**Background**

A brand of motion-control equipment sells drives and motors to builders of packaging, textile and printing machines. It needs an industrial AC servo motor, made under contract, to turn feed screws and belt axes from its existing drive. The motor bolts to a metal machine plate, often among lint, dust and splashed water.

**Goals**

- 4 N m continuous and 12 N m peak, at 3,000 rpm and 1.2 kW.
- Smooth running at crawl speed, for feed screws.
- The shaft carries 630 N radially, 30 mm ahead of the mounting face, and 315 N axially.
- Fitters reach the four M8 mounting screws from behind with a straight key.
- Sockets stay shut until the cables are plugged in.

**Constraints**

- Drive: three phases, 220 V, 5 A continuous and 15 A peak. It reads 2,500 lines per turn (A, B, Z) and commutation signals U, V, W, and supplies 5 V.
- Cables end in YD28 plugs, 4 pins for power and 15 for feedback, which enter from above.
- Machine face: 110 mm square flange, pilot 95 h7 and 3 mm high, four 9 mm holes on a 130 mm circle.
- Shaft end: 19 h6, 55 mm long, with a 6 x 6 x 40 key and an M6 end thread.
- At most 210 mm behind the mounting face, 120 mm above the shaft axis, and 7 kg.
- IP65, at -20 to 40 °C.
- Metal housings around the phase leads are bonded to earth.
- 20,000 a year. The maker is a small-motor works. Dies and moulds are acceptable at this volume, but hand splicing of windings is its bottleneck and must be avoided.

---

**Torque from 5 A**

4 N m at 3,000 rpm is 4 × 314 = 1,257 W. At 5 A per phase the motor must generate 1,257 / (3 × 5) = 84 V per phase, or 145 V between lines. With 220 V available, the winding has to land between those two.

An induction rotor would be simple, but at 4% slip it turns about 50 W into heat inside a sealed body. I use permanent magnets, which leave nearly all the loss in the stator, against the housing. Lint and IP65 rule out a fan.

A distributed winding needs, I reckon, 25 mm of end turns at each end. Coils wound on single teeth need 13 mm, end insulator included. My length comes to 189 mm, so the distributed winding would take it to about 213 mm and past the limit. I choose twelve teeth and eight poles.

The stator bore is 59 mm and the stack 64 mm long: 128 sheets of 0.5 mm M400-50A. Each coil has 144 turns, and four coils in parallel make a phase, so each carries 1.25 A. The current around the bore is 12 × 288 × 1.25 / (π × 0.059) = 23 kA/m. With a field of 0.85 T peak, a winding factor of 0.866 and a factor of 0.966 for two magnet rows offset by 7.5 degrees, the shear is 0.85 × 1.41 × 23,300 × 0.866 × 0.966 / 2 = 11.7 kPa. Over the bore that gives 2π × 0.0295² × 0.064 × 11,700 = 4.1 N m. The margin is thin, and at 15 A saturation will eat into it. At full speed the winding generates 4.1 × 314 / (3 × 5) = 86 V per phase, or 149 V between lines, inside the window.

The wire is 0.5 mm, so it runs at 1.25 / 0.196 = 6.4 A/mm². A coil has 2.3 ohm and a phase 0.575. The copper loses 3 × 25 × 0.575 = 43 W cold, and about 62 W hot.

**A rotor that does not cog**

Twelve slots and eight poles cog 24 times a turn, once every 15 degrees. I split the magnets into two rows of eight, each 32 mm long, and offset the rows by 7.5 degrees, so that their main cogging waves oppose each other. Skewing the slots would do the same, but it would complicate every liner and coil. One rotor lamination serves both rows: its locating tab sits half the offset from a pole, and the rear pack is the front one turned over.

Each magnet weighs 12.3 g and pulls outwards with about 0.0123 × 0.0265 × 314² = 32 N. Glue and a glass band hold it. The band runs at 57.8 mm diameter, which leaves a gap of 0.6 mm.

**A body that lets a key past**

The mounting screws lie 46 mm from the axis both across and up. A full square body of 110 mm would bury them. A round one of 110 mm would clear them, but around a 98 mm bore it has only 6 mm of wall, too little for M5 threads in its ends. So the section is a cross with arms 72 mm wide. Its hollow corners leave 3.5 mm between a 13 mm screw head and the wall, and the arms take the threads. An extrusion in 6063-T6 gives this shape over the whole length, with flutes in the corners and a flat for the connector box.

The stator pack is shrunk in with 0.16 mm of interference, at least 0.125 mm after tolerances. Aluminium outgrows steel by 0.0011 mm per kelvin on 98 mm, so the grip lasts until the housing is at about 130 °C. Below that it needs no set screw.

Both shields are die-cast in A380, with turned spigots and O-rings squeezed from 2 to 1.5 mm.

**Where the shaft loads go**

The bearing centres are 121 mm apart, and the radial load hangs 47.5 mm ahead of the front one. The front bearing therefore takes 630 × 168.6 / 121.1 = 877 N and the rear one 247 N. I fit a 6205 in front and a 6203 behind. A 6204 would leave a step of only 0.5 mm above the 19 mm shaft end, and about a quarter less life.

The front bearing fixes the shaft both ways. Its outer ring is clamped by a screwed steel cap, its inner ring sits between a collar and a circlip. The rear bearing slides in a steel sleeve against a 70 N wave washer, which takes up heat growth and length tolerances.

The C45 shaft is worst stressed where the 19 mm end meets the 25 mm journal: 630 × 30 / 673 mm³ = 28 MPa, before the notch effect of its 1 mm fillet. Even tripled for the sharpest notch, that is 84 MPa, and C45 endures about 250 MPa in rotating bending. At peak torque the key sees 12 / 0.0095 = 1,263 N, or 15 MPa on its sides.

The FKM lip seal runs at 3.9 m/s with its spring side outwards, against dirt and water.

**Feedback without a coupling**

An encoder with its own shaft needs a coupling, some 25 mm more, and I have 21 mm to spare. A bought hollow-shaft encoder sits directly on a 9 mm stub instead. A flat on the stub clocks its disc to the poles. A spring plate stops its body from turning but lets it follow run-out and length changes, and slots in the plate trim the zero by 6 degrees each way.

**Twenty-four wire ends, no splices**

Each coil end is wrapped on a pin in the rear end insulator. A ring board drops over all 24 pins, is soldered, and joins the phases and the star point. Its 44 mm hole lets the 40 mm rear bearing through when the rotor goes in from the front.

Slots are lined with 0.2 mm polyester film. Moulded wedges close them and part neighbouring phases.

Three phase leads of 1 mm² run from the board through a grommet into the connector box, with a slack turn so that the power socket can be lifted for soldering. An earth lead runs to a tag on bare housing metal. The box stands on two bare lands inside its gasket, so it is earthed through the housing. The encoder harness makes one turn round the encoder, so that the cover can be drawn back and unplugged. Soft caps close both sockets.

**Building and opening it**

The wound, varnished stator goes into the housing heated to 170 °C, and its leads are drawn out through the grommet hole. The front bearing is clamped in its shield, the rotor pressed through it and the circlip fitted. That group enters from the front. The rear shield follows, with sleeve and wave washer already in it, then the shaft seal, box and power socket. The encoder goes on next, is zeroed with the rotor locked by direct current, and is covered. The seal can be replaced from the front, and the encoder from behind once the cover is off.

At 20,000 a year, dies pay for laminations, castings and moulded insulation. Shaft and sleeve are turned.

**Check against the brief**

- 4 N m, 12 N m, 3,000 rpm and 1.2 kW on 5 and 15 A: not yet met with the 64 mm stack, and to be tested with a longer one. The calculated 4.1 N m leaves about 2%, and I expect only about 12 N m at peak. That 2% is 0.1 × 314 = 31 W, which iron loss, seal and bearings will probably use up, so the stack must grow by 8 mm, for 4.1 × 72 / 64 = 4.6 N m. The winding then generates 168 V between lines, and the voltage left for peak torque at full speed has to be worked out. Heat matters as much. The housing's sides are about 0.057 m², which at 12 W/m²K would rise some 90 K on the copper's 62 W alone, so the machine plate must carry away much of it. On a 40 °C day that would be 130 °C, so a heat run must set the smallest plate allowed.
- Smooth crawl: to be tested.
- 630 N and 315 N: met for strength, with 84 of about 250 MPa in the shaft. With both loads and the washer's preload at 3,000 rpm without pause, the front bearing lasts about 10,000 h (P = 0.56 × 877 + 1.7 × 385 = 1,146 N, C = 14 kN). Whether that is enough for a constantly loaded belt axis is still to be asked of the buyer; if not, a 6305 must replace the 6205.
- Machine face, shaft end, plugs and feedback signals: met, with a 110 mm flange, pilot 95 h7 x 3 and four 9 mm holes on 130 mm; a 19 h6 x 55 end with 6 x 6 x 40 key and M6; upright YD28 sockets of 4 and 15 pins; 2,500 lines with U, V, W.
- Key access: met, 3.5 mm beside the screw head.
- Length: met, 189 of 210 mm, or 197 mm with the longer stack. Height: met, 104 of 120 mm above the axis with caps on. Mass: met, 6.0 of 7 kg, or about 6.5 kg with the longer stack.
- Closed sockets: met by the caps. IP65 and -20 to 40 °C: to be tested.
- Earth bonding: provided at housing and box; its resistance is to be tested.
- No hand splices in the winding: met. 20,000 a year: the processes suit it; not costed.

Some weak spots stay open. The PBT mouldings and polyester slot liners hold the winding to about 130 °C, although wire and banding are class F. There is no temperature sensor, so the drive's thermal model must guard it, but that cannot see a poor plate or a coat of lint, and a stator that comes loose at 130 °C can tear its live leads. That must not happen: a thermal switch on the rear shield must break the encoder's 5 V, and the drive must be shown to cut the current when feedback fails. Beside the front M5 threads only about 1 mm of housing is left at the flutes. If it bulges in a tightening test, the screws must move towards the middle of the arm's width, as at the rear. The shrink fit can stretch the housing by 0.19 mm on 98 mm, or 134 MPa on average and more in thin places and in the cold. At -20 °C the average nears 165 MPa, and 6063-T6 yields at about 170. The thin places must be worked out, and a stronger alloy such as 6082-T6 taken if they yield. I will also chill the first shrunk housings to -20 °C, take their stators out hot and check that the bores have sprung back.

The model below still has the 64 mm stack and no thermal switch. I will not release it until both are drawn in, the housing's stress is worked out and the heat run has settled the plate and the temperature at which the switch opens.

design.py (build123d, millimetres) builds the pieces and their assembly, and ends with product, the parts list, where each made piece names the folder of its shop programs. Its other words: bodies: what moves as one, the first standing still; joins: how the copies of a body hold; joints: a tree, each at 0 in the pose drawn; flexible: thin and springy; cables: drawn only; order: each copy with the way it comes from, and how far; show: about six seconds of the product at work; stands: false if it is held, hung or bolted down; mounted: what a wall, door or bench holds; part_of: the larger machine; in_place: wound, tied or threaded where it sits; yearly: how many are made in a year; spec: the ratings, loads, sizes and flows of such a product; drives: what moves each axis; tools: tool points with their payload; tolerances: datums, sizes and fits that matter, by piece. Part 1 of 2:

FILE: design.py
"""110 mm flange-mounted AC servo motor: 4 N m, 3,000 rpm, 1.2 kW, 220 V, incremental encoder, no brake.

The shaft lies along x and the mounting face is x = 0. Round pieces are built about their own z axis, which
points to the rear when they are placed; their y is up. Turned contours are lists of (radius, z).
"""

import functools
import math

from build123d import *


# Frame and mounting face: the 110 servo flange, pilot 95 h7, four holes on a circle of 130
FRAME = 110
AXIS_HEIGHT = FRAME / 2
FLANGE_T = 10.5
FLANGE_CORNER = 6
PILOT_D, PILOT_H = 95, 3
RECESS_D, RECESS_DEPTH = 84, 3
MOUNT_PCD, MOUNT_HOLE, MOUNT_ANGLE = 130, 9, 45
TIE_PCD, TIE_ANGLE = 109, 54  # the screws that hold the shields to the housing
TIE_SINK_D, TIE_SINK = 9, 5.5
REAR_TIE_ANGLE = 58

# Common to castings, fits and screws
STOCK = 0.5  # machining stock on cast faces
DRAFT, CORE_DRAFT = 1, 2.5
CAST_ROUND, ROOT_ROUND = 1.5, 0.8
LEAD = 0.5  # lead-in chamfers
PILOT_PLAY = 0.04
PITCH = {3: 0.5, 4: 0.7, 5: 0.8, 6: 1}
TAP_DRILL = {3: 2.5, 4: 3.3, 5: 4.2, 6: 5}
CLEARANCE = {3: 3.4, 4: 4.5, 5: 5.5}
DRILL_POINT = 140
CAP_HEAD = {3: (5.5, 2.5), 4: (7, 3), 5: (8.5, 4)}  # ISO 4762: head and key
LOCK_WASHER = {3: (5.6, 1, 3.1), 4: (7, 1.2, 4.1)}  # DIN 7980: outside, thickness and bore
BUTTON_HEAD = (5.7, 1.65, 2)  # ISO 7380 M3: across, high and key
SUNK_HEAD = (6.72, 2)  # ISO 10642 M3: across and key
PLAIN_WASHER = (3.2, 7, 0.5)  # ISO 7089 M3

# Housing
HOUSING_L = 132.5
HOUSING_END = FLANGE_T + HOUSING_L
ARM_W, NOTCH_R = 72, 8  # the section is a cross; its hollow corners leave room for the mounting bolts
ARM_EDGE = 0.6
FLAT_W, FLAT_SINK = 40, 1
GROOVES = [(28, 6, 3), (33.5, 1.2, 0.8)]  # place from the middle of a face, width, depth
FLUTE_PITCH, FLUTE_R, FLUTES = 1.5, 0.45, 23
EXTRUDED_BORE = 95.5
STATOR_SEAT_D, FRONT_SEAT_D = 98, 97
TIE_THREAD, TIE_DRILL = 13, 16
RING_LEAD, RING_LEAD_L = 0.8, 1.6  # the lead-in is wider than the O-ring stands proud
LEAD_HOLE_X, LEAD_HOLE_D = 125.5, 10
GROMMET_BORE, GROMMET_NECK, GROMMET_RIM_D, GROMMET_BEAD_D, GROMMET_LIP = 6.5, 5.3, 12.5, 11, 1.4
EARTH_X = 108
FLAT_HEIGHT = FRAME / 2 - FLAT_SINK

# Spigots of both shields, each with an O-ring
SPIGOT_L, SPIGOT_BORE = 6.5, 88
RING_D, RING_CORD = 94, 2
RING_GROOVE_AT, RING_GROOVE_W, RING_GROOVE_DEPTH = 1.5, 2.65, 1.5
RIB_T = 3

# Shaft seal and front bearing, 6205: a screwed cap clamps its outer ring, and a circlip backs its tight inner ring
SEAL_D, SEAL_OD, SEAL_W, SEAL_X = 25, 40, 7, 1
SEAL_STOP_D, SEAL_TIGHT = 37, 0.2
FRONT_BEARING = (25, 52, 15, 33.6, 7.9)  # bore, outside, width, inner ring, balls
FRONT_BEARING_X = 10
FRONT_BEARING_END = FRONT_BEARING_X + FRONT_BEARING[2]
OUTER_RING_TIGHT, OUTER_RING_PROUD = 0.01, 0.2  # the seat is M6, and the ring stands out of it, so that the cap bears on the ring
FRONT_BOSS_D, FRONT_WEB_X = 60, 7
FRONT_BOSS_END = FRONT_BEARING_END - OUTER_RING_PROUD
RETAINER_OD, RETAINER_ID, RETAINER_T = 68, 46, 3  # the bearing cap
RETAINER_PCD, RETAINER_LUG_D, RETAINER_THREAD, RETAINER_DRILL = 58, 6.5, 8.5, 10  # the lugs stand between the ribs
FRONT_RIBS, FRONT_RIB_END = 8, 15
POCKET_PCD, POCKET_ANGLE, POCKET_D, POCKET_FLOOR = 111, 33, 10, 3.5  # core out the flange from behind
TROUGH_PCD, TROUGH_W, TROUGH_ARC = 103, 3, 70
SHAFT_CLIP_GROOVE, SHAFT_CLIP_SLOT, SHAFT_CLIP_T = 23.9, 1.3, 1.2  # DIN 471

# Rear shield and rear bearing, 6203, which slides in a steel sleeve against a wave washer
SHIELD_T = 6
SHIELD_END = HOUSING_END + SHIELD_T
PAD_D, PAD_H = 69, 3  # centres the cover and carries the encoder
SHIELD_WEB, SHIELD_HOLE = 2.5, 20
REAR_BOSS_D, REAR_RIB_H = 53, 4
SLEEVE_OD, SLEEVE_L, SLEEVE_LIP, SLEEVE_HOLE = 45, 17, 1.5, 31
SLEEVE_FLOOR, SLEEVE_TIGHT, SLEEVE_PLAY = 5, 0.08, 0.04  # pressing in closes the bore by half of its play
REAR_BEARING = (17, 40, 12, 24.4, 6.7)
WAVE_OD, WAVE_ID, WAVE_T = 39.6, 33.2, 0.5
WAVE_H, WAVE_PRESS = 1.9, 0.2  # its room, and how far it is drawn into ring and sleeve
WAVE_X = HOUSING_END + SLEEVE_FLOOR - SLEEVE_LIP - WAVE_H
REAR_BEARING_X = WAVE_X - REAR_BEARING[2]
COVER_PCD, COVER_ANGLE, COVER_BOSS_D = 85, 45, 9
COVER_THREAD, COVER_DRILL = 8.5, 10
TETHER_PCD, TETHER_BOSS_D, TETHER_THREAD, TETHER_DRILL = 56, 7, 6.5, 8

# Encoder cover
COVER_D, COVER_L, COVER_WALL = 75, 40, 3
COVER_BLEND, COVER_EDGE = 3, 1.2
COVER_FLANGE_D, EAR_D, EAR_T = 80, 10, 4.5
COVER_SEAT_L = 4
COVER_RING_CORD, COVER_RING_ROOM_D, COVER_RING_ROOM = 1.5, 73.2, 1.15
PEDESTAL_HEIGHT = 53.5  # above the axis
ENCODER_SOCKET_X = 170

# Connector box, sockets of the YD28 pattern (four M3 screws on a square of 30), gaskets and caps
BOX_X, BOX_H = 117.5, 24
BOX_WALL, BOX_FLOOR = 2.3, 3.5
BOX_BOSS_D, BOX_BLEND = 7, 1.5
BOX_SCREWS = (12, 24)  # along and across the motor
WINDOW = (30, 14)
LAND, BOX_GASKET_OPENING = (30, 7), 31  # two bare lands inside the gasket stand on the housing: they earth the box and set the squeeze
SOCKET_W, SOCKET_CORNER, SOCKET_T, SOCKET_SCREWS = 38, 2, 4, 30
SOCKET_THREAD, SOCKET_DRILL = 7.5, 9
SHELL_D, SHELL_BORE, SHELL_H, INSERT_H = 33, 28, 18.5, 5
SHELL_BLEND = 1.2
TAIL_D, TAIL_L, CUP_L = 25, 5, 6
POWER_PIN_PCD, POWER_PIN_D = 13, 3.5
EARTH_BRIDGE = (3, 0.8)  # joins pin 1 to the power socket's shell: width and thickness
SIGNAL_PIN_RINGS, SIGNAL_PIN_D = [(19, 10), (9.5, 5)], 1.5  # circle and count
GASKET_T, GASKET_SET, GASKET_HOLE = 1, 0.8, 26  # as cut and as clamped
CAP_D, CAP_H, CAP_RIM_D, CAP_RIM_T = 36, 19, 39, 2
CAP_DISH_D, CAP_DISH, CAP_DISC_D, CAP_DISC = 33, 0.6, 28, 0.4
CAP_LUG_W, CAP_LUG_H = 11, 10.5
CAP_TAB_W, CAP_TAB = 9, 1
CAP_GRIP, CAP_GRIP_L = 0.4, 3
PLATE_X, PLATE_L, PLATE_W, PLATE_T, PLATE_CORNER = 49.5, 61, 35, 0.5, 4

# Laminations lock into packs in the die: each has pegs that grip in the pits of the one before, and a pack's first is pierced instead
SHEET_T, SHEETS = 0.5, 128
INTERLOCK_D, INTERLOCK_H, INTERLOCK_TIGHT = 2, 0.3, 0.02

# Stator: 12 teeth, each with a coil of 144 turns; four coils in parallel make a phase
STACK_X = 42
STACK_L = SHEETS * SHEET_T
STACK_END = STACK_X + STACK_L
SLOTS = 12
HALF_PITCH = 180 / SLOTS  # from a tooth to a slot
STATOR_SHRINK = 0.16  # at least 0.125 in the H7 bore, which grips until the housing is at 130 C
STATOR_BORE, TOOTH_W, SLOT_OPENING = 59, 7.5, 3
SLOT_TOP, TOOTH_ROOT = 31, 43.5  # along the slot, and along the tooth
SLOT_ROUND, SLOT_BOTTOM_ROUND, PUNCH_ROUND = 0.75, 3, 0.4
YOKE_PCD, STACK_PIN_HOLE = 91, 3
STACK_PIN_ANGLES, YOKE_INTERLOCK_ANGLES = (0, 150, 210), (60, 120, 240, 300)  # all behind teeth; the insulators fit one way
STACK_NOTCH_W, STACK_NOTCH = 4, 1  # behind the top tooth, for the key of the shrinking fixture, which clocks the stack to the housing
LINER_T, LINER_PLAY, LINER_GAP = 0.2, 0.05, 3.2  # its lips turn in under the teeth's tips, and varnish fills its play
LINING = LINER_PLAY + LINER_T
WEDGE_W, WEDGE_WEB, WEDGE_WEB_H, WEDGE_NOSE = 7.8, 1.4, 12.5, (2, 0.8)  # laps each lip by 2.3, for a path of 3.5 from wire to iron
INSULATOR_OD, INSULATOR_BORE, INSULATOR_T = 96, 59.4, 2.5  # the liners run through its whole thickness
CHEEK_T, INNER_CHEEK, OUTER_CHEEK = 1.6, (11.6, 11), (9, 13.5)  # width and height
SADDLE_WALL = 1.6
STACK_PIN_D, STACK_PIN_L = 2.5, 3
PEG_R, PEG_D, PEG_L, PEG_ANGLES = 44.3, 1.6, 4, (30, 150, 240)  # uneven, so the board fits one way, and they enter it before the terminals
COIL_INNER, COIL_OUTER = 32, TOOTH_ROOT - LINING  # a coil's side has 56 mm2, of which the wire fills 64%
WIRE_D, PHASE_GAP = 0.5, 2  # the winding needle passes through the gap, and then the wedge's web parts the phases in it
POST_W, POST_H, TERMINAL_SPAN = 3, 10, 14  # a post with a terminal pin for each end of a coil
TERMINAL_D, TERMINAL_L, TERMINAL_DEPTH, TERMINAL_TIGHT = 1.2, 10, 4, 0.05
WRAP_L, WRAP_PLAY = 2.2, 0.04  # four turns of the wire round the pin
CHEEK_PLAY = 0.1
TERMINALS = [(COIL_OUTER + CHEEK_PLAY + POST_W / 2, side * TERMINAL_SPAN / 2) for side in (1, -1)]  # start and finish, on the tooth
WOUND_L = STACK_L + 2 * INSULATOR_T
SADDLE_R = TOOTH_W / 2 + LINING
BOARD_OD, BOARD_ID, BOARD_T = 94, 44, 1.6
BOARD_X = STACK_END + OUTER_CHEEK[1]
TERMINAL_HOLE, PEG_HOLE, PHASE_HOLE = 1.5, 2, 1.6
PHASE_PAD_R, PHASE_PAD_ANGLES = 34, (120, 90, 60)  # U, V, W

# Rotor: 8 poles in two rows, offset against cogging
POLES, STAGGER = 8, 7.5
CORE_D, CORE_FLATS, CORE_SEAT_D, CORE_TIGHT = 55, 50, 28, 0.06  # the seat is ground
TAB_W, TAB_H, TAB_PLAY = 4, 1.5, 0.1
LIGHTENING_PCD, LIGHTENING_HOLE = 39, 4  # one under each pole, for less inertia
CORE_INTERLOCKS = 4  # between those holes
MAGNET_W, MAGNET_T, MAGNET_CROWN, MAGNET_PLAY = 18.5, 3.5, 20, 0.2
MAGNET_L = STACK_L / 2
BAND_D = 57.8
BALANCE_D, BALANCE_T = 55, 4
BALANCE_PCD, BALANCE_HOLE, BALANCE_HOLES = 41.5, 4, 8  # take balancing putty

# Shaft: end 19 h6 with a DIN 6885 key and a tapped M6 centre hole
SHAFT_D, SHAFT_L, SHAFT_CHAMFER, SHAFT_FILLET = 19, 55, 1, 1
KEY_W, KEY_L, KEY_X, KEYWAY_DEPTH = 6, 40, -30, 3.5
END_THREAD, END_DRILL, END_CENTRE_D = 16, 20, 7
BEARING_TIGHT = 0.01  # k5
RELIEF_W, RELIEF_DEPTH = 2, 0.3
COLLAR_D, NECK_D, STEP_D = 31, 22, 14
COLLAR_END = STACK_X - BALANCE_T
CORE_SEAT_END = STACK_END + BALANCE_T + 2
JOURNAL_END = WAVE_X + 1.4
STUB_D, STUB_L, STUB_PLAY = 9, 17, 0.02
STUB_THREAD, STUB_DRILL, STUB_CENTRE_D = 10, 13, 5
STUB_FLAT, STUB_FLAT_L = 3.8, 10  # from the axis, in line with the laminations' tabs: it clocks the encoder's disc to the poles

# Encoder, 48 across, on a spring plate
TETHER_T, TETHER_STEP, TETHER_BEND_R = 0.3, 3.7, 1.2
TETHER_OD, TETHER_ID, TETHER_RISER = 30, 17, 22.5
TETHER_W, TETHER_REACH, TETHER_CORNER, TETHER_SLOT = 14, 32.5, 3, 9  # the slots trim the commutation by 6 degrees each way
TETHER_ARM_W, TETHER_ARM_L, TETHER_HORN, TETHER_ROUND = 1.6, 15, 20, 0.8
TETHER_TOP = SHIELD_END + PAD_H + TETHER_STEP + TETHER_T
ENCODER_BOSS_D, ENCODER_BOSS_H = 7, 1.5  # they leave the plate room to flex for the lengths' tolerances and for heat
ENCODER_X = TETHER_TOP + ENCODER_BOSS_H
ENCODER_D, ENCODER_L, ENCODER_BASE, ENCODER_WALL = 48, 27, 12, 1
ENCODER_PCD, ENCODER_THREAD = 40, 8
HUB_D, HUB_PROUD, HUB_WEB = 15, 1, 3
DISC_D, DISC_AT, DISC_T = 38, 13.5, 1
READER_AT, READER_ID = 17, 18
HEADER, HEADER_Y = (7, 12, 6), -13.5  # depth, width and height
PLUG, PLUG_DEPTH, PLUG_TIGHT = (9, 10.5, 4), 5, 0.05
STUB_X = ENCODER_X - HUB_PROUD
SHAFT_END = STUB_X + STUB_L
HUB_L = STUB_L + 1 + HUB_WEB

# Earth tag and power leads
LEAD_D = 1.8  # 1 mm2 in FEP
SLACK_R, SLACK_ABOVE, SLACK_IN_CUP = 14.5, 10, 4
SLACK_STARTS = (320, 50, 100, 160)  # where earth, U, V and W meet the box's wall
TAG_T, TAG_RING, TAG_BEND, TAG_TAIL, TAG_W, TAG_EYE = 0.3, 7, 5.5, 8.5, 3.5, 1.6

ON_BASE = (Align.CENTER, Align.CENTER, Align.MIN)
HANGING = (Align.CENTER, Align.CENTER, Align.MAX)


def slope(height, degrees):
    return height * math.tan(math.radians(degrees))


def polar(radius, degrees):
    return radius * math.cos(math.radians(degrees)), radius * math.sin(math.radians(degrees))


def turned_by(point, degrees):
    c, s = polar(1, degrees)
    return point[0] * c - point[1] * s, point[0] * s + point[1] * c


def outline(points, plane=Plane.XY):
    """A closed outline; a third number at a corner is its radius."""
    with BuildSketch() as sketch:
        with BuildLine():
            Polyline(*[p[:2] for p in points], close=True)
        make_face()
        for x, y, radius in [p for p in points if len(p) == 3]:
            fillet(sketch.vertices().sort_by_distance((x, y, 0))[0], radius)
    return plane * sketch.sketch


def half_section(points):
    return outline(points, Plane.XZ)


def waste(contour, z):
    """What the lathe takes off: all between a contour and the plane z."""
    return half_section([*contour, (contour[-1][0], z), (contour[0][0], z)])


def band(inner, outer, start, end):
    return half_section([(inner, start), (outer, start), (outer, end), (inner, end)])


@functools.cache
def tapped_hole(size, thread, drilled, mouth=0):
    """A blind tapped hole from z = 0 down, with the drill's point and, at a shaft's end, a 60 degree centre."""
    core = TAP_DRILL[size] / 2
    top = [(mouth / 2, 0), (size / 2, -slope((mouth - size) / 2, 60))] if mouth else [(size / 2, 0)]
    with BuildPart() as hole:
        revolve(half_section([(0, 0), *top, (size / 2, -thread), (core, -thread), (core, -drilled), (0, -drilled - slope(core, 90 - DRILL_POINT / 2))]), Axis.Z)
    return hole.part


def circles(builder, radius, z):
    return [edge for edge in builder.edges().filter_by(GeomType.CIRCLE) if abs(edge.radius - radius) + abs(edge.arc_center.Z - z) < 0.01]


def cross_section():
    """The outline that housing and rear shield share."""
    with BuildSketch() as cross:
        Rectangle(FRAME, ARM_W)
        Rectangle(ARM_W, FRAME)
        fillet(cross.vertices().sort_by_distance((0, 0, 0))[4:], ARM_EDGE)
        fillet(cross.vertices().sort_by_distance((0, 0, 0))[:4], NOTCH_R)
    return cross.sketch


def spigot(seat_d, face, way):
    """The contour of a shield's spigot, from its end to the face that meets the housing."""
    r, end = (seat_d - PILOT_PLAY) / 2, face + way * SPIGOT_L
    return [(SPIGOT_BORE / 2 - 1, end), (r - LEAD, end), (r, end - way * LEAD), (r, face), (SWING, face)]


def ring_groove(seat_d, face, way):
    """The floor's radius and both flanks of the O-ring groove in a spigot."""
    return (seat_d / 2 - RING_GROOVE_DEPTH, *sorted((face + way * RING_GROOVE_AT, face + way * (RING_GROOVE_AT + RING_GROOVE_W))))


SWING = FRAME / math.sqrt(2)  # the radius that clears a flange's corners


# Front shield; z = 0 is the mounting face

FRONT_FACE = [(RECESS_D / 2 - 1, -PILOT_H), (PILOT_D / 2 - LEAD, -PILOT_H), (PILOT_D / 2, LEAD - PILOT_H), (PILOT_D / 2, 0), (SWING, 0)]
SEAL_SEAT = [(SEAL_OD / 2 + 0.7, SEAL_X - 0.5), (SEAL_OD / 2, SEAL_X + 0.7), (SEAL_OD / 2, SEAL_X + SEAL_W), (SEAL_STOP_D / 2 - 1, SEAL_X + SEAL_W)]
OUTER_RING_SEAT_R = (FRONT_BEARING[1] - OUTER_RING_TIGHT) / 2
FRONT_BEARING_SEAT = [((RETAINER_PCD + RETAINER_LUG_D) / 2 + 1, FRONT_BOSS_END), (OUTER_RING_SEAT_R + LEAD, FRONT_BOSS_END), (OUTER_RING_SEAT_R, FRONT_BOSS_END - LEAD),
                      (OUTER_RING_SEAT_R, FRONT_BEARING_X), (SEAL_STOP_D / 2, FRONT_BEARING_X), (SEAL_STOP_D / 2, SEAL_X + SEAL_W - 1)]
FRONT_SPIGOT = spigot(FRONT_SEAT_D, FLANGE_T, 1)
FRONT_RING_GROOVE = ring_groove(FRONT_SEAT_D, FLANGE_T, 1)


@functools.cache
def flange_pockets():
    """Between the shield screws the flange is hollow from behind, where the housing covers it."""
    depth = FLANGE_T + STOCK - POCKET_FLOOR
    with BuildPart() as pockets:
        with BuildSketch(Plane.XY.offset(FLANGE_T + STOCK)):
            with PolarLocations(0, 4):
                SlotArc(Edge.make_circle(TROUGH_PCD / 2, start_angle=TIE_ANGLE + (90 - TROUGH_ARC) / 2, end_angle=TIE_ANGLE + (90 + TROUGH_ARC) / 2), TROUGH_W)
        extrude(amount=-depth, taper=3.5)
        with Locations((0, 0, POCKET_FLOOR)):
            with PolarLocations(POCKET_PCD / 2, 4, POCKET_ANGLE):
                Cone(POCKET_D / 2 - 0.45, POCKET_D / 2, depth, align=ON_BASE)
        fillet(pockets.edges().group_by(Axis.Z)[0], ROOT_ROUND)
    return pockets.part


@functools.cache
def front_shield_casting():
    back, spigot_end, boss_end, nose = FLANGE_T + STOCK, FLANGE_T + SPIGOT_L + STOCK, FRONT_BOSS_END + STOCK, -PILOT_H - STOCK
    pilot, register, seat = PILOT_D / 2 + STOCK, FRONT_SEAT_D / 2 + STOCK, FRONT_BEARING[1] / 2 - 0.25
    seal, stop, seal_floor, seat_floor = SEAL_OD / 2 - 0.3, SEAL_STOP_D / 2 - 0.4, SEAL_X + SEAL_W - STOCK, FRONT_BEARING_X + STOCK
    with BuildPart() as casting:
        with BuildSketch(Plane.XY.offset(back)):
            RectangleRounded(FRAME, FRAME, FLANGE_CORNER)
            Circle(PILOT_D / 2 - 1, mode=Mode.SUBTRACT)
        extrude(amount=-FLANGE_T - 2 * STOCK, taper=DRAFT)
        revolve(half_section([  # pilot, dished web, bearing boss and spigot
            (seal, SEAL_X), (seal + 2, SEAL_X), (RECESS_D / 2 - 0.5, RECESS_DEPTH, CAST_ROUND), (RECESS_D / 2, nose), (pilot - 0.1, nose), (pilot + 0.1, -STOCK),
            (register + 0.1, back), (register - 0.1, spigot_end), (SPIGOT_BORE / 2 + slope(spigot_end - FRONT_WEB_X, 3), spigot_end),
            (SPIGOT_BORE / 2, FRONT_WEB_X, CAST_ROUND), (FRONT_BOSS_D / 2 + slope(boss_end - FRONT_WEB_X, 2), FRONT_WEB_X, CAST_ROUND), (FRONT_BOSS_D / 2, boss_end),
            (seat, boss_end), (seat - slope(boss_end - seat_floor, 2), seat_floor, ROOT_ROUND), (stop, seat_floor), (stop - 0.3, seal_floor),
            (seal - slope(seal_floor - SEAL_X, 4), seal_floor, ROOT_ROUND)]), Axis.Z)
        fillet(circles(casting, pilot + 0.1, -STOCK), ROOT_ROUND)
        with Locations((0, 0, FRONT_WEB_X - 1)):  # lugs for the bearing cap's screws
            with PolarLocations(RETAINER_PCD / 2, 4):
                Cone(RETAINER_LUG_D / 2 + slope(boss_end - FRONT_WEB_X, 2), RETAINER_LUG_D / 2, boss_end - FRONT_WEB_X + 1, align=ON_BASE)
        fillet(casting.edges(Select.NEW).filter_by(lambda edge: edge.bounding_box().min.Z < boss_end - 1), ROOT_ROUND)
        with BuildSketch(Plane.XY.offset(FRONT_WEB_X - 1)):  # ribs
            with PolarLocations((FRONT_BOSS_D + SPIGOT_BORE) / 4, FRONT_RIBS, 180 / FRONT_RIBS):
                Rectangle((SPIGOT_BORE - FRONT_BOSS_D) / 2 + 3, RIB_T + 0.5)
        extrude(amount=FRONT_RIB_END - FRONT_WEB_X + 1, taper=3)
        fillet(casting.edges(Select.NEW), ROOT_ROUND)
        with Locations((0, 0, back)):
            with PolarLocations(MOUNT_PCD / 2, 4, MOUNT_ANGLE):  # cored, then drilled
                Cone(MOUNT_HOLE / 2 - 0.9, MOUNT_HOLE / 2 - 0.3, FLANGE_T + 2 * STOCK, align=HANGING, mode=Mode.SUBTRACT)
        add(flange_pockets(), mode=Mode.SUBTRACT)
        with Locations((0, 0, -STOCK)):
            with PolarLocations(TIE_PCD / 2, 4, TIE_ANGLE):
                Cone(TIE_SINK_D / 2 - 0.3, TIE_SINK_D / 2 - 0.75, TIE_SINK, align=ON_BASE, mode=Mode.SUBTRACT)
    return casting.part


def make_front_shield():
    with BuildPart() as shield:
        add(front_shield_casting())
        revolve(waste(FRONT_FACE, -10), Axis.Z, mode=Mode.SUBTRACT)
        revolve(waste(SEAL_SEAT, -10), Axis.Z, mode=Mode.SUBTRACT)
        revolve(waste(FRONT_SPIGOT, 40), Axis.Z, mode=Mode.SUBTRACT)
        revolve(waste([*FRONT_BEARING_SEAT, (0, FRONT_BEARING_SEAT[-1][1])], 40), Axis.Z, mode=Mode.SUBTRACT)
        revolve(band(FRONT_RING_GROOVE[0], FRAME / 2, *FRONT_RING_GROOVE[1:]), Axis.Z, mode=Mode.SUBTRACT)
        with Locations((0, 0, FRONT_BOSS_END)):
            with PolarLocations(RETAINER_PCD / 2, 4):
                add(tapped_hole(3, RETAINER_THREAD, RETAINER_DRILL), mode=Mode.SUBTRACT)
        with PolarLocations(MOUNT_PCD / 2, 4, MOUNT_ANGLE):
            Hole(MOUNT_HOLE / 2)
        with PolarLocations(TIE_PCD / 2, 4, TIE_ANGLE):
            Hole(CLEARANCE[5] / 2)
            Cylinder(TIE_SINK_D / 2, TIE_SINK, align=ON_BASE, mode=Mode.SUBTRACT)
    return shield.part


def make_bearing_cap():
    """z = 0 bears on the front bearing's outer ring. Its screws are sunk, to keep them away from the coils."""
    with BuildPart() as cap:
        with BuildSketch():
            Circle(RETAINER_OD / 2)
            Circle(RETAINER_ID / 2, mode=Mode.SUBTRACT)
        extrude(amount=RETAINER_T)
        with Locations((0, 0, RETAINER_T)):
            with PolarLocations(RETAINER_PCD / 2, 4):
                CounterSinkHole(CLEARANCE[3] / 2, SUNK_HEAD[0] / 2, counter_sink_angle=90)
    return cap.part


# Housing; z = 0 is its front end

HOUSING_BORE = [(STATOR_SEAT_D / 2 + RING_LEAD, HOUSING_L), (STATOR_SEAT_D / 2, HOUSING_L - RING_LEAD_L), (STATOR_SEAT_D / 2, STACK_X - FLANGE_T),
                (FRONT_SEAT_D / 2, STACK_X - FLANGE_T), (FRONT_SEAT_D / 2, RING_LEAD_L), (FRONT_SEAT_D / 2 + RING_LEAD, 0)]


def flute_centres():
    """The fine flutes of one hollow corner, evenly spaced along its two walls and its round."""
    centre, half_arc = ARM_W / 2 + NOTCH_R, NOTCH_R * math.pi / 4
    for k in range(FLUTES):
        run = (k - (FLUTES - 1) / 2) * FLUTE_PITCH
        x, y = polar(NOTCH_R, 225 + math.degrees(min(abs(run), half_arc) / NOTCH_R))
        spot = centre + x + max(abs(run) - half_arc, 0), centre + y
        yield spot if run > 0 else spot[::-1]


@functools.cache
def housing_section():
    with BuildSketch() as section:
        add(cross_section())
        with PolarLocations(FRAME / 2, 4):
            Rectangle(2 * FLAT_SINK, FLAT_W, mode=Mode.SUBTRACT)
            for place, width, depth in GROOVES:
                with Locations((0, place), (0, -place)):
                    RectangleRounded(2 * depth, width, min(depth / 2, width / 3, 1), mode=Mode.SUBTRACT)
        with Locations(*[turned_by(spot, 90 * k) for k in range(4) for spot in flute_centres()]):
            Circle(FLUTE_R, mode=Mode.SUBTRACT)
        Circle(EXTRUDED_BORE / 2, mode=Mode.SUBTRACT)
    return section.sketch


def make_housing():
    with BuildPart() as housing:
        extrude(housing_section(), amount=HOUSING_L, dir=(0, 0, 1))
        revolve(half_section([(0, HOUSING_L), *HOUSING_BORE, (0, 0)]), Axis.Z, mode=Mode.SUBTRACT)
        with PolarLocations(TIE_PCD / 2, 4, TIE_ANGLE):
            add(tapped_hole(5, TIE_THREAD, TIE_DRILL), rotation=(180, 0, 0), mode=Mode.SUBTRACT)
        with Locations((0, 0, HOUSING_L)):
            with PolarLocations(TIE_PCD / 2, 4, REAR_TIE_ANGLE):
                add(tapped_hole(5, TIE_THREAD, TIE_DRILL), mode=Mode.SUBTRACT)
        with BuildSketch(Plane((0, FLAT_HEIGHT, -FLANGE_T), x_dir=(0, 0, 1), z_dir=(0, 1, 0))):  # under the connector box
            with Locations((LEAD_HOLE_X, 0)):
                Circle(LEAD_HOLE_D / 2)
            with Locations((EARTH_X, 0)):
                Circle(4 / 2)
            with Locations((BOX_X, 0)):
                with GridLocations(*BOX_SCREWS, 2, 2):
                    Circle(3 / 2)
        extrude(amount=-FLAT_HEIGHT / 2, mode=Mode.SUBTRACT)
    return housing.part


# Rear shield; z = 0 is the face that meets the housing

REAR_BOSS_END = SLEEVE_FLOOR - SLEEVE_L
REAR_SPIGOT = [(COVER_PCD / 2 - COVER_BOSS_D / 2 - 1, -SPIGOT_L), *spigot(STATOR_SEAT_D, 0, -1)[1:]]
REAR_RING_GROOVE = ring_groove(STATOR_SEAT_D, 0, -1)
SLEEVE_SEAT = [(REAR_BOSS_D / 2 + 1, REAR_BOSS_END), (SLEEVE_OD / 2 + LEAD, REAR_BOSS_END), (SLEEVE_OD / 2, REAR_BOSS_END + LEAD), (SLEEVE_OD / 2, SLEEVE_FLOOR), (SHIELD_HOLE / 2 - 1, SLEEVE_FLOOR)]
REAR_FACE = [(SHIELD_HOLE / 2 - 1, SHIELD_T + PAD_H), ((PAD_D - PILOT_PLAY) / 2 - LEAD, SHIELD_T + PAD_H), ((PAD_D - PILOT_PLAY) / 2, SHIELD_T + PAD_H - LEAD),
             ((PAD_D - PILOT_PLAY) / 2, SHIELD_T), (SWING, SHIELD_T)]


@functools.cache
def rear_shield_casting():
    spigot_end, boss_end, pad_top, floor = -SPIGOT_L - STOCK, REAR_BOSS_END - STOCK, SHIELD_T + PAD_H + STOCK, SLEEVE_FLOOR - STOCK
    register, seat, pad = STATOR_SEAT_D / 2 + STOCK, SLEEVE_OD / 2 - 0.25, PAD_D / 2 + STOCK
    with BuildPart() as casting:
        with BuildSketch(Plane.XY.offset(-STOCK)):
            add(cross_section())
            Circle(SPIGOT_BORE / 2 + 2, mode=Mode.SUBTRACT)
        extrude(amount=SHIELD_T + 2 * STOCK, taper=1.5 * DRAFT)
        revolve(half_section([  # pad, web, spigot and bearing boss
            (SHIELD_HOLE / 2 + 0.4, pad_top), (pad - 0.1, pad_top), (pad + 0.1, SHIELD_T + STOCK), (register + 0.1, SHIELD_T + STOCK), (register + 0.1, -STOCK),
            (register - 0.1, spigot_end), (SPIGOT_BORE / 2 + slope(SHIELD_WEB - spigot_end, 3), spigot_end), (SPIGOT_BORE / 2, SHIELD_WEB, CAST_ROUND),
            (REAR_BOSS_D / 2 + slope(SHIELD_WEB - boss_end, CORE_DRAFT), SHIELD_WEB, CAST_ROUND), (REAR_BOSS_D / 2, boss_end), (seat, boss_end),
            (seat - slope(floor - boss_end, 2.3), floor, ROOT_ROUND), (SHIELD_HOLE / 2, floor)]), Axis.Z)
        fillet(circles(casting, pad + 0.1, SHIELD_T + STOCK) + circles(casting, register + 0.1, -STOCK), ROOT_ROUND)
        with BuildSketch(Plane.XY.offset(SHIELD_WEB + 1)):  # ribs out to the bosses of the cover screws
            with PolarLocations((REAR_BOSS_D + SPIGOT_BORE) / 4, 4, COVER_ANGLE):
                Rectangle((SPIGOT_BORE - REAR_BOSS_D) / 2 + 4, RIB_T + 0.5)
        extrude(amount=-SHIELD_WEB - 1 - REAR_RIB_H, taper=3)
        fillet(casting.edges(Select.NEW), ROOT_ROUND)
        with Locations((0, 0, spigot_end)):
            with PolarLocations(COVER_PCD / 2, 4, COVER_ANGLE):
                Cone(COVER_BOSS_D / 2 - 0.5, COVER_BOSS_D / 2, SHIELD_WEB + 1 - spigot_end, align=ON_BASE)
        fillet(casting.edges(Select.NEW), ROOT_ROUND)
        with Locations((0, 0, -STOCK)):
            with PolarLocations(TETHER_PCD / 2, 2, 90):
                Cone(TETHER_BOSS_D / 2 - 0.3, TETHER_BOSS_D / 2, SHIELD_WEB + 1 + STOCK, align=ON_BASE)
        fillet(casting.edges(Select.NEW), ROOT_ROUND)
    return casting.part


def make_rear_shield():
    with BuildPart() as shield:
        add(rear_shield_casting())
        revolve(waste(REAR_SPIGOT, -20), Axis.Z, mode=Mode.SUBTRACT)
        revolve(waste(SLEEVE_SEAT, -20), Axis.Z, mode=Mode.SUBTRACT)
        revolve(waste(REAR_FACE, 20), Axis.Z, mode=Mode.SUBTRACT)
        revolve(band(REAR_RING_GROOVE[0], FRAME / 2, *REAR_RING_GROOVE[1:]), Axis.Z, mode=Mode.SUBTRACT)
        with PolarLocations(TIE_PCD / 2, 4, REAR_TIE_ANGLE):
            Hole(CLEARANCE[5] / 2)
        with Locations((0, 0, SHIELD_T)):
            with PolarLocations(COVER_PCD / 2, 4, COVER_ANGLE):
                add(tapped_hole(4, COVER_THREAD, COVER_DRILL), mode=Mode.SUBTRACT)
        with Locations((0, 0, SHIELD_T + PAD_H)):
            with PolarLocations(TETHER_PCD / 2, 2, 90):
                add(tapped_hole(3, TETHER_THREAD, TETHER_DRILL), mode=Mode.SUBTRACT)
    return shield.part


# Bearing sleeve; z = 0 is its mouth

SLEEVE_OUTSIDE = [(SLEEVE_OD / 2 - 0.3, 0), ((SLEEVE_OD + SLEEVE_TIGHT) / 2, 0.3), ((SLEEVE_OD + SLEEVE_TIGHT) / 2, SLEEVE_L - 1), (SLEEVE_OD / 2 - LEAD, SLEEVE_L)]
SLEEVE_INSIDE = [(REAR_BEARING[1] / 2 + LEAD, 0), ((REAR_BEARING[1] + SLEEVE_PLAY) / 2, 1), ((REAR_BEARING[1] + SLEEVE_PLAY) / 2, SLEEVE_L - SLEEVE_LIP),
                 (SLEEVE_HOLE / 2, SLEEVE_L - SLEEVE_LIP), (SLEEVE_HOLE / 2, SLEEVE_L)]


def make_bearing_sleeve():
    with BuildPart() as sleeve:
        revolve(half_section(SLEEVE_OUTSIDE + SLEEVE_INSIDE[::-1]), Axis.Z)
    return sleeve.part


# Encoder cover; z = 0 is its mouth

COVER_SEAT = [(SWING, 0), (COVER_RING_ROOM_D / 2, 0), (COVER_RING_ROOM_D / 2, COVER_RING_ROOM), (PAD_D / 2 + 0.3, COVER_RING_ROOM), (PAD_D / 2, COVER_RING_ROOM + 0.3),
              (PAD_D / 2, COVER_SEAT_L), (PAD_D / 2 - 1.5, COVER_SEAT_L + 1.5)]
PEDESTAL_FACE = Plane((0, PEDESTAL_HEIGHT, ENCODER_SOCKET_X - SHIELD_END), x_dir=(0, 0, 1), z_dir=(0, 1, 0))


def socket_room(depth):
    """The drafted room under a socket, between four corner bosses, from the cast face down."""
    with BuildPart() as room:
        with BuildSketch(Plane.XY.offset(STOCK)) as plan:
            Rectangle(SOCKET_W - 2 * BOX_WALL - 1, SOCKET_W - 2 * BOX_WALL - 1)
            with GridLocations(SOCKET_SCREWS + BOX_BOSS_D, SOCKET_SCREWS + BOX_BOSS_D, 2, 2):
                RectangleRounded(2 * BOX_BOSS_D, 2 * BOX_BOSS_D, BOX_BOSS_D / 2, mode=Mode.SUBTRACT)
            fillet([v for v in plan.vertices() if max(abs(v.X), abs(v.Y)) > SOCKET_SCREWS / 2 + 1], BOX_BLEND - 0.4)
        extrude(amount=-depth - STOCK, taper=1.7)
    return room.part


@functools.cache
def cover_room():
    mouth, depth = PAD_D / 2 - 0.3, COVER_L - COVER_WALL
    with BuildPart() as room:
        revolve(half_section([(0, -STOCK), (mouth, -STOCK), (mouth - slope(depth, 1.6), depth, CAST_ROUND), (0, depth)]), Axis.Z)
    return room.part


@functools.cache
def pedestal_room():
    return PEDESTAL_FACE * Pos(0, 0, STOCK) * socket_room(PEDESTAL_HEIGHT - PAD_D / 3)


@functools.cache
def encoder_cover_casting():
    with BuildPart() as casting:
        with BuildSketch(Plane.XY.offset(-STOCK)) as plan:
            Circle(COVER_D / 2)
            Rectangle(SOCKET_W + slope(COVER_L, DRAFT), PEDESTAL_HEIGHT + 2 * STOCK, align=(Align.CENTER, Align.MIN))
            fillet([v for v in plan.vertices() if 1 < v.Y < COVER_D / 2], COVER_BLEND)
        extrude(amount=COVER_L + STOCK, taper=DRAFT)
        fillet(casting.faces().sort_by(Axis.Z)[-1].edges().sort_by(Axis.Y)[:-1], COVER_EDGE)
        with BuildSketch(Plane.XY.offset(-STOCK)) as flange:
            Circle(COVER_FLANGE_D / 2)
            with PolarLocations(COVER_PCD / 2, 4, COVER_ANGLE):
                Circle(EAR_D / 2)
            fillet([v for v in flange.vertices() if abs(Vector(v.X, v.Y).length - COVER_FLANGE_D / 2) < 0.01 and abs(v.Y) > 1], 2)
        extrude(amount=EAR_T + STOCK, taper=2 * DRAFT)
        fillet([edge for edge in casting.edges(Select.NEW) if edge.bounding_box().max.Z > EAR_T - 0.01], ROOT_ROUND)
        add(cover_room(), mode=Mode.SUBTRACT)
        add(pedestal_room(), mode=Mode.SUBTRACT)
    return casting.part


def make_encoder_cover():
    with BuildPart() as cover:
        add(encoder_cover_casting())
        revolve(waste(COVER_SEAT, -10), Axis.Z, mode=Mode.SUBTRACT)
        split(bisect_by=PEDESTAL_FACE, keep=Keep.BOTTOM)
        with PolarLocations(COVER_PCD / 2, 4, COVER_ANGLE):
            Hole(CLEARANCE[4] / 2)
        with Locations(PEDESTAL_FACE):
            with GridLocations(SOCKET_SCREWS, SOCKET_SCREWS, 2, 2):
                add(tapped_hole(3, SOCKET_THREAD, SOCKET_DRILL), mode=Mode.SUBTRACT)
    return cover.part


# Connector box, gaskets, caps and nameplate; z is up


@functools.cache
def connector_box_casting():
    with BuildPart() as casting:
        with BuildSketch(Plane.XY.offset(BOX_H + STOCK)):
            RectangleRounded(SOCKET_W, SOCKET_W, SOCKET_CORNER)
        extrude(amount=-BOX_H - STOCK, taper=DRAFT)
        with Locations((0, 0, BOX_H)):
            add(socket_room(BOX_H - BOX_FLOOR), mode=Mode.SUBTRACT)
        fillet(casting.edges().filter_by_position(Axis.Z, BOX_FLOOR - 0.01, BOX_FLOOR + 0.01), 0.5)
        with BuildSketch(Plane.XY.offset(BOX_FLOOR)):
            SlotOverall(*WINDOW)
        extrude(amount=-BOX_FLOOR, taper=5, mode=Mode.SUBTRACT)
        with BuildSketch():
            with GridLocations(0, LAND[0] - LAND[1], 1, 2):
                RectangleRounded(*LAND, SOCKET_CORNER)
        extrude(amount=-GASKET_SET, taper=10)
    return casting.part


def make_connector_box():
    with BuildPart() as box:
        add(connector_box_casting())
        split(bisect_by=Plane.XY.offset(BOX_H), keep=Keep.BOTTOM)
        with GridLocations(*BOX_SCREWS, 2, 2):
            Hole(CLEARANCE[3] / 2)
        with Locations((0, 0, BOX_H)):
            with GridLocations(SOCKET_SCREWS, SOCKET_SCREWS, 2, 2):
                add(tapped_hole(3, SOCKET_THREAD, SOCKET_DRILL), mode=Mode.SUBTRACT)
    return box.part


def make_box_gasket():
    with BuildPart() as gasket:
        with BuildSketch():
            RectangleRounded(SOCKET_W - 1, SOCKET_W - 1, SOCKET_CORNER)
            RectangleRounded(BOX_GASKET_OPENING, BOX_GASKET_OPENING, SOCKET_CORNER, mode=Mode.SUBTRACT)
        extrude(amount=GASKET_T)
    return gasket.part


def make_socket_gasket():
    with BuildPart() as gasket:
        with BuildSketch():
            RectangleRounded(SOCKET_W, SOCKET_W, SOCKET_CORNER)
            Circle(GASKET_HOLE / 2, mode=Mode.SUBTRACT)
            with GridLocations(SOCKET_SCREWS, SOCKET_SCREWS, 2, 2):
                Circle(CLEARANCE[3] / 2, mode=Mode.SUBTRACT)
        extrude(amount=GASKET_T)
    return gasket.part


GROMMET_SECTION = [(GROMMET_BORE / 2, 0), (GROMMET_BORE / 2 + 0.5, GROMMET_LIP), (GROMMET_RIM_D / 2, GROMMET_LIP), (GROMMET_RIM_D / 2, 0), (LEAD_HOLE_D / 2, 0),
                   (LEAD_HOLE_D / 2, -GROMMET_NECK), (GROMMET_BEAD_D / 2, -GROMMET_NECK - 0.3), (LEAD_HOLE_D / 2 - 0.2, -GROMMET_NECK - GROMMET_LIP),
                   (GROMMET_BORE / 2 + 0.2, -GROMMET_NECK - GROMMET_LIP)]


def make_lead_grommet():
    """Lines the hole for the phase leads; z = 0 is under its rim, and a bead catches inside the housing."""
    with BuildPart() as grommet:
        revolve(half_section(GROMMET_SECTION), Axis.Z)
    return grommet.part


def make_dust_cap():
    """z = 0 is its mouth. A band inside grips the socket's shell; two lugs and a tab on the rim give the fingers a hold."""
    under, grip = CAP_H - CAP_RIM_T, (SHELL_D - CAP_GRIP) / 2
    with BuildPart() as cap:
        revolve(half_section([
            (0, CAP_H), (CAP_RIM_D / 2, CAP_H, 0.5), (CAP_RIM_D / 2, under, 0.5), (CAP_D / 2 + 0.2, under), (CAP_D / 2 - 0.1, 0), (0, 0)]), Axis.Z)
        with BuildSketch(Plane.XZ) as lug:
            with Locations((0, CAP_H - 0.5)):
                Trapezoid(CAP_LUG_W, CAP_LUG_H - 0.5, 85, rotation=180, align=(Align.CENTER, Align.MIN))
            fillet(lug.vertices().group_by(Axis.Y)[0], CAP_LUG_W / 2.5)
        extrude(amount=CAP_RIM_D / 2, both=True)
        with BuildSketch(Plane.XY.offset(under + 0.3)):
            RectangleRounded(CAP_TAB_W, CAP_RIM_D / 2 + CAP_TAB, 0.5, align=(Align.CENTER, Align.MIN))
        extrude(amount=CAP_RIM_T - 0.3)
        revolve(half_section([
            (0, under), (grip, under), (grip, under - CAP_GRIP_L), (SHELL_D / 2 + 0.05, under - CAP_GRIP_L - 1), (SHELL_D / 2 + 0.25, 0), (0, 0)]), Axis.Z, mode=Mode.SUBTRACT)
        revolve(half_section([
            (0, CAP_H), (CAP_DISH_D / 2, CAP_H), (CAP_DISH_D / 2 - CAP_DISH, CAP_H - CAP_DISH), (CAP_DISC_D / 2 + CAP_DISC, CAP_H - CAP_DISH),
            (CAP_DISC_D / 2, CAP_H - CAP_DISH + CAP_DISC), (0, CAP_H - CAP_DISH + CAP_DISC)]), Axis.Z, mode=Mode.SUBTRACT)
    return cap.part


def make_nameplate():
    with BuildPart() as plate:
        with BuildSketch():
            RectangleRounded(PLATE_L, PLATE_W, PLATE_CORNER)
        extrude(amount=PLATE_T)
    return plate.part


# Stator


TEETH = [360 / SLOTS * k for k in range(SLOTS)]
SLOT_ANGLES = [tooth + HALF_PITCH for tooth in TEETH]
YOKE_INTERLOCKS = [polar(YOKE_PCD / 2, a) for a in YOKE_INTERLOCK_ANGLES]


def both_sides(side):
    """A half outline that ends on the x axis, and its mirror image."""
    return side + [(x, -y, *r) for x, y, *r in side[::-1] if y]


def slot_wall(inset=0):
    """Half a slot about the x axis, from under the tooth's tip to the bottom's middle; each half of the bottom is square to its tooth."""
    top, flank, root, lean = SLOT_TOP + inset, TOOTH_W / 2 + inset, TOOTH_ROOT - inset, math.cos(math.radians(HALF_PITCH))
    return [(top, slope(top, HALF_PITCH) - flank / lean, SLOT_ROUND - inset), (*turned_by((root, -flank), HALF_PITCH), SLOT_ROUND - inset), (root / lean, 0, SLOT_BOTTOM_ROUND - inset)]


def slot_corners():
    """One slot with its opening into the bore."""
    return both_sides([(STATOR_BORE / 2 - 2, SLOT_OPENING / 2), (SLOT_TOP, SLOT_OPENING / 2, PUNCH_ROUND), *slot_wall()])


def lamination(section, interlocks, first):
    """Its pegs point to -z."""
    with BuildPart() as sheet:
        extrude(section, amount=SHEET_T, dir=(0, 0, 1))
        with Locations(*[(*at, SHEET_T) for at in interlocks]):
            Cylinder(INTERLOCK_D / 2, SHEET_T if first else INTERLOCK_H, align=HANGING, mode=Mode.SUBTRACT)
        if not first:
            with Locations(*interlocks):
                Cylinder((INTERLOCK_D + INTERLOCK_TIGHT) / 2, INTERLOCK_H, align=HANGING)
    return sheet.part


def stator_section():
    with BuildSketch() as section:
        Circle((STATOR_SEAT_D + STATOR_SHRINK) / 2)
        Circle(STATOR_BORE / 2, mode=Mode.SUBTRACT)
        with PolarLocations(0, SLOTS, HALF_PITCH):
            add(outline(slot_corners()), mode=Mode.SUBTRACT)
        with Locations(*[polar(YOKE_PCD / 2, a) for a in STACK_PIN_ANGLES]):
            Circle(STACK_PIN_HOLE / 2, mode=Mode.SUBTRACT)
        with Locations((0, STATOR_SEAT_D / 2)):
            RectangleRounded(STACK_NOTCH_W, 2 * STACK_NOTCH, PUNCH_ROUND, mode=Mode.SUBTRACT)
    return section.sketch


def make_stator_lamination():
    return lamination(stator_section(), YOKE_INTERLOCKS, first=False)


def make_stator_end_lamination():
    return lamination(stator_section(), YOKE_INTERLOCKS, first=True)


SADDLE_HOLLOW = (COIL_OUTER - COIL_INNER - 1, TOOTH_W - 2 * SADDLE_WALL, INSULATOR_T + SADDLE_R - SADDLE_WALL)


def make_end_insulator():
    """z = 0 lies on the stack. Each tooth has a saddle between two cheeks, which the coil is wound over, and two terminal posts."""
    bore, inner, outer, top = INSULATOR_BORE / 2, COIL_INNER - CHEEK_PLAY, COIL_OUTER + CHEEK_PLAY, Plane.XY.offset(INSULATOR_T)
    with BuildPart() as tooth:
        half = INNER_CHEEK[0] / 2
        cheek = [(bore + 0.1, half / 4), (bore - 0.4, half), (inner - 1.3, half), (inner, half / 4)]
        extrude(outline(both_sides(cheek)[::-1], top), amount=INNER_CHEEK[1] - INSULATOR_T, taper=0.6)
        with BuildSketch(top):
            with Locations((outer, 0)):
                Rectangle(CHEEK_T, OUTER_CHEEK[0], align=(Align.MIN, Align.CENTER))
        extrude(amount=OUTER_CHEEK[1] - INSULATOR_T, taper=0.6)
        with BuildSketch(top):
            with Locations((outer, 0)):
                Rectangle(CHEEK_T, TERMINAL_SPAN, align=(Align.MIN, Align.CENTER))
            with Locations(*TERMINALS):
                Rectangle(POST_W, POST_W)
        extrude(amount=POST_H - INSULATOR_T, taper=0.6)
        with Locations(*[(*at, POST_H) for at in TERMINALS]):
            Cylinder((TERMINAL_D - TERMINAL_TIGHT) / 2, TERMINAL_DEPTH, align=HANGING, mode=Mode.SUBTRACT)
        with BuildSketch(Plane.YZ.offset(COIL_INNER - 1)):
            with Locations((0, INSULATOR_T)):
                Circle(SADDLE_R)
                Rectangle(2 * SADDLE_R, SADDLE_R, align=(Align.CENTER, Align.MIN), mode=Mode.INTERSECT)
        extrude(amount=COIL_OUTER - COIL_INNER + 1.6)
    with BuildPart() as insulator:
        with BuildSketch():
            Circle(INSULATOR_OD / 2)
            Circle(bore, mode=Mode.SUBTRACT)
            with PolarLocations(0, SLOTS, HALF_PITCH):
                add(outline(slot_corners()), mode=Mode.SUBTRACT)
        extrude(amount=INSULATOR_T)
        with PolarLocations(0, SLOTS):
            add(tooth.part)
        with BuildSketch():  # the saddles are cored out
            with PolarLocations((COIL_INNER + COIL_OUTER) / 2, SLOTS):
                Rectangle(*SADDLE_HOLLOW[:2])
        extrude(amount=SADDLE_HOLLOW[2], taper=10, mode=Mode.SUBTRACT)
        with Locations(*[polar(YOKE_PCD / 2, a) for a in STACK_PIN_ANGLES]):
            Cone(STACK_PIN_D / 2 - 0.15, STACK_PIN_D / 2, STACK_PIN_L, align=HANGING)
        with Locations(*[(*polar(outer + POST_W / 2, a), INSULATOR_T) for a in PEG_ANGLES]):  # the cheek swells under each peg
            Cone(POST_W / 2 - 0.05, POST_W / 2 - 0.15, OUTER_CHEEK[1] - INSULATOR_T, align=ON_BASE)
        with Locations(*[(*polar(PEG_R, a), OUTER_CHEEK[1]) for a in PEG_ANGLES]):
            Cone(PEG_D / 2, PEG_D / 2 - 0.2, PEG_L, align=ON_BASE)
    return insulator.part


def liner_face(inset):
    """The liner's outer or inner face, from lip to lip."""
    return both_sides([(SLOT_TOP + inset, LINER_GAP / 2), *slot_wall(inset)])


def make_slot_liner():
    """A creased strip that lines one slot, about the motor's axis."""
    with BuildPart() as liner:
        extrude(outline(liner_face(LINER_PLAY) + liner_face(LINING)[::-1]), amount=WOUND_L, dir=(0, 0, 1))
    return liner.part


def make_slot_wedge():
    """z = 0 lies on the liner's lips. Its roof bears on the two coils of a slot, its web stands between them, and both ends are pointed."""
    roof = lambda y: COIL_INNER / math.cos(math.radians(HALF_PITCH)) - SLOT_TOP - LINING - slope(y, HALF_PITCH)
    side = [(WEDGE_W / 2, 0), (WEDGE_W / 2, roof(WEDGE_W / 2)), (WEDGE_WEB / 2, roof(WEDGE_WEB / 2)), (WEDGE_WEB / 2 - slope(WEDGE_WEB_H, 0.7), WEDGE_WEB_H)]
    end, (nose, cut) = WOUND_L / 2, WEDGE_NOSE
    with BuildPart() as wedge:
        extrude(outline(side + [(-y, z) for y, z in side[::-1]], Plane.YZ), amount=end, both=True)
        chamfer(wedge.edges().filter_by(Axis.Z), cut)
        for way in (1, -1):
            extrude(half_section([(way * end, 1), (way * end, WEDGE_WEB_H + 1), (way * (end - 2 * nose), WEDGE_WEB_H + 1), (way * (end - nose), roof(0))]), amount=WEDGE_W, both=True, mode=Mode.SUBTRACT)
    return wedge.part

def make_tooth_coil():
    """Wound round the tooth that lies along x, with each end wrapped round a terminal pin; z = 0 is the stack's front."""
    fill = lambda radius: slope(radius, HALF_PITCH) - PHASE_GAP / 2 / math.cos(math.radians(HALF_PITCH))
    side = [(COIL_INNER, SADDLE_R), (COIL_OUTER, SADDLE_R, SLOT_ROUND - LINING), (COIL_OUTER, fill(COIL_OUTER), WIRE_D), (COIL_INNER, fill(COIL_INNER), WIRE_D)]
    front, rear, wrap = -INSULATOR_T, STACK_L + INSULATOR_T, STACK_L + POST_H + WIRE_D
    with BuildPart() as coil:
        extrude(outline(side, Plane.XY.offset(front)), amount=WOUND_L, dir=(0, 0, 1))
        mirror(about=Plane.XZ)
        revolve(outline(side, Plane.XY.offset(rear)), Axis((0, 0, rear), (1, 0, 0)), 180)
        revolve(outline(side, Plane.XY.offset(front)), Axis((0, 0, front), (-1, 0, 0)), 180)
        with Locations(*[(*at, wrap) for at in TERMINALS]):
            Cylinder(TERMINAL_D / 2 + WIRE_D, WRAP_L, align=ON_BASE)
        with Locations(*[Location((x - TERMINAL_D / 2, y, wrap + WRAP_L / 2), (0, 40, 0)) for x, y in TERMINALS]):  # the wire from the pin into the coil
            Cylinder(WIRE_D / 2, POST_W + WIRE_D, align=HANGING)
        with Locations(*[(*at, wrap) for at in TERMINALS]):
            Cylinder((TERMINAL_D + WRAP_PLAY) / 2, WRAP_L, align=ON_BASE, mode=Mode.SUBTRACT)
    return coil.part


def make_terminal_pin():
    with BuildPart() as pin:
        Cylinder(TERMINAL_D / 2, TERMINAL_L, align=ON_BASE)
        chamfer(pin.edges().filter_by(GeomType.CIRCLE), TERMINAL_D / 4)
    return pin.part


def make_connection_board():
    with BuildPart() as board:
        with BuildSketch():
            Circle(BOARD_OD / 2)
            Circle(BOARD_ID / 2, mode=Mode.SUBTRACT)
            with Locations(*[turned_by(at, a) for a in TEETH for at in TERMINALS]):
                Circle(TERMINAL_HOLE / 2, mode=Mode.SUBTRACT)
            with Locations(*[polar(PHASE_PAD_R, a) for a in PHASE_PAD_ANGLES]):
                Circle(PHASE_HOLE / 2, mode=Mode.SUBTRACT)
            with Locations(*[polar(PEG_R, a) for a in PEG_ANGLES]):
                Circle(PEG_HOLE / 2, mode=Mode.SUBTRACT)
        extrude(amount=BOARD_T)
    return board.part


# Rotor; the shaft's z = 0 is the mounting face

JOURNAL_R, REAR_JOURNAL_R = (FRONT_BEARING[0] + BEARING_TIGHT) / 2, (REAR_BEARING[0] + BEARING_TIGHT) / 2
CORE_SEAT_R, STUB_R = (CORE_SEAT_D + CORE_TIGHT) / 2, (STUB_D - STUB_PLAY) / 2
SHAFT_FRONT = [(SHAFT_D / 2 - SHAFT_CHAMFER, -SHAFT_L), (SHAFT_D / 2, SHAFT_CHAMFER - SHAFT_L), (SHAFT_D / 2, 0, SHAFT_FILLET), (JOURNAL_R - LEAD, 0), (JOURNAL_R, 1.5),
               (JOURNAL_R, FRONT_BEARING_END), (COLLAR_D / 2 - LEAD, FRONT_BEARING_END), (COLLAR_D / 2, FRONT_BEARING_END + LEAD), (COLLAR_D / 2, COLLAR_END)]
SHAFT_REAR = [(STUB_R - LEAD, SHAFT_END), (STUB_R, SHAFT_END - LEAD), (STUB_R, STUB_X), (STEP_D / 2, STUB_X), (STEP_D / 2, JOURNAL_END),
              (REAR_JOURNAL_R - LEAD, JOURNAL_END), (REAR_JOURNAL_R, JOURNAL_END - 1), (REAR_JOURNAL_R, REAR_BEARING_X), (NECK_D / 2, REAR_BEARING_X),
              (NECK_D / 2, CORE_SEAT_END, 1), (CORE_SEAT_R - LEAD, CORE_SEAT_END), (CORE_SEAT_R, CORE_SEAT_END - 1.5), (CORE_SEAT_R, COLLAR_END)]
SHAFT_GROOVES = {  # the floor's radius and both flanks
    "circlip": (SHAFT_CLIP_GROOVE / 2, FRONT_BEARING_X - SHAFT_CLIP_SLOT, FRONT_BEARING_X),
    "front journal": (JOURNAL_R - RELIEF_DEPTH, FRONT_BEARING_END - RELIEF_W, FRONT_BEARING_END),
    "core seat": (CORE_SEAT_R - RELIEF_DEPTH, COLLAR_END, COLLAR_END + SHAFT_CLIP_SLOT),
    "rear journal": (REAR_JOURNAL_R - RELIEF_DEPTH, REAR_BEARING_X, REAR_BEARING_X + RELIEF_W),
    "stub": (STUB_R - RELIEF_DEPTH, STUB_X, STUB_X + RELIEF_W)}
TAB_FLOOR = CORE_SEAT_D / 2 - TAB_H - 0.3
TAB_WAY_START = STACK_X - TAB_W / 2 - 0.3


def make_shaft():
    with BuildPart() as shaft:
        revolve(half_section([(0, -SHAFT_L), *SHAFT_FRONT, *SHAFT_REAR[::-1], (0, SHAFT_END)]), Axis.Z)
        for floor, start, end in SHAFT_GROOVES.values():
            revolve(band(floor, COLLAR_D, start, end), Axis.Z, mode=Mode.SUBTRACT)
        with Locations(Location((0, 0, -SHAFT_L), (180, 0, 0))):
            add(tapped_hole(6, END_THREAD, END_DRILL, END_CENTRE_D), mode=Mode.SUBTRACT)
        with Locations((0, 0, SHAFT_END)):
            add(tapped_hole(4, STUB_THREAD, STUB_DRILL, STUB_CENTRE_D), mode=Mode.SUBTRACT)
        with BuildSketch(Plane((SHAFT_D / 2 - KEYWAY_DEPTH, 0, KEY_X), x_dir=(0, 0, 1), z_dir=(1, 0, 0))):
            SlotOverall(KEY_L, KEY_W)
        extrude(amount=KEY_W, mode=Mode.SUBTRACT)
        way = CORE_SEAT_END + TAB_W - TAB_WAY_START
        with BuildSketch(Plane((TAB_FLOOR, 0, TAB_WAY_START + way / 2), x_dir=(0, 0, 1), z_dir=(1, 0, 0))):  # clocks the laminations
            SlotOverall(way, TAB_W)
        extrude(amount=TAB_W, mode=Mode.SUBTRACT)
        with Locations((STUB_FLAT, 0, SHAFT_END)):
            Box(STUB_D, STUB_D, STUB_FLAT_L, align=(Align.MIN, Align.CENTER, Align.MAX), mode=Mode.SUBTRACT)
    return shaft.part


CORE_INTERLOCK_PLACES = [polar(LIGHTENING_PCD / 2, STAGGER / 2 + 180 / POLES + 360 / CORE_INTERLOCKS * k) for k in range(CORE_INTERLOCKS)]
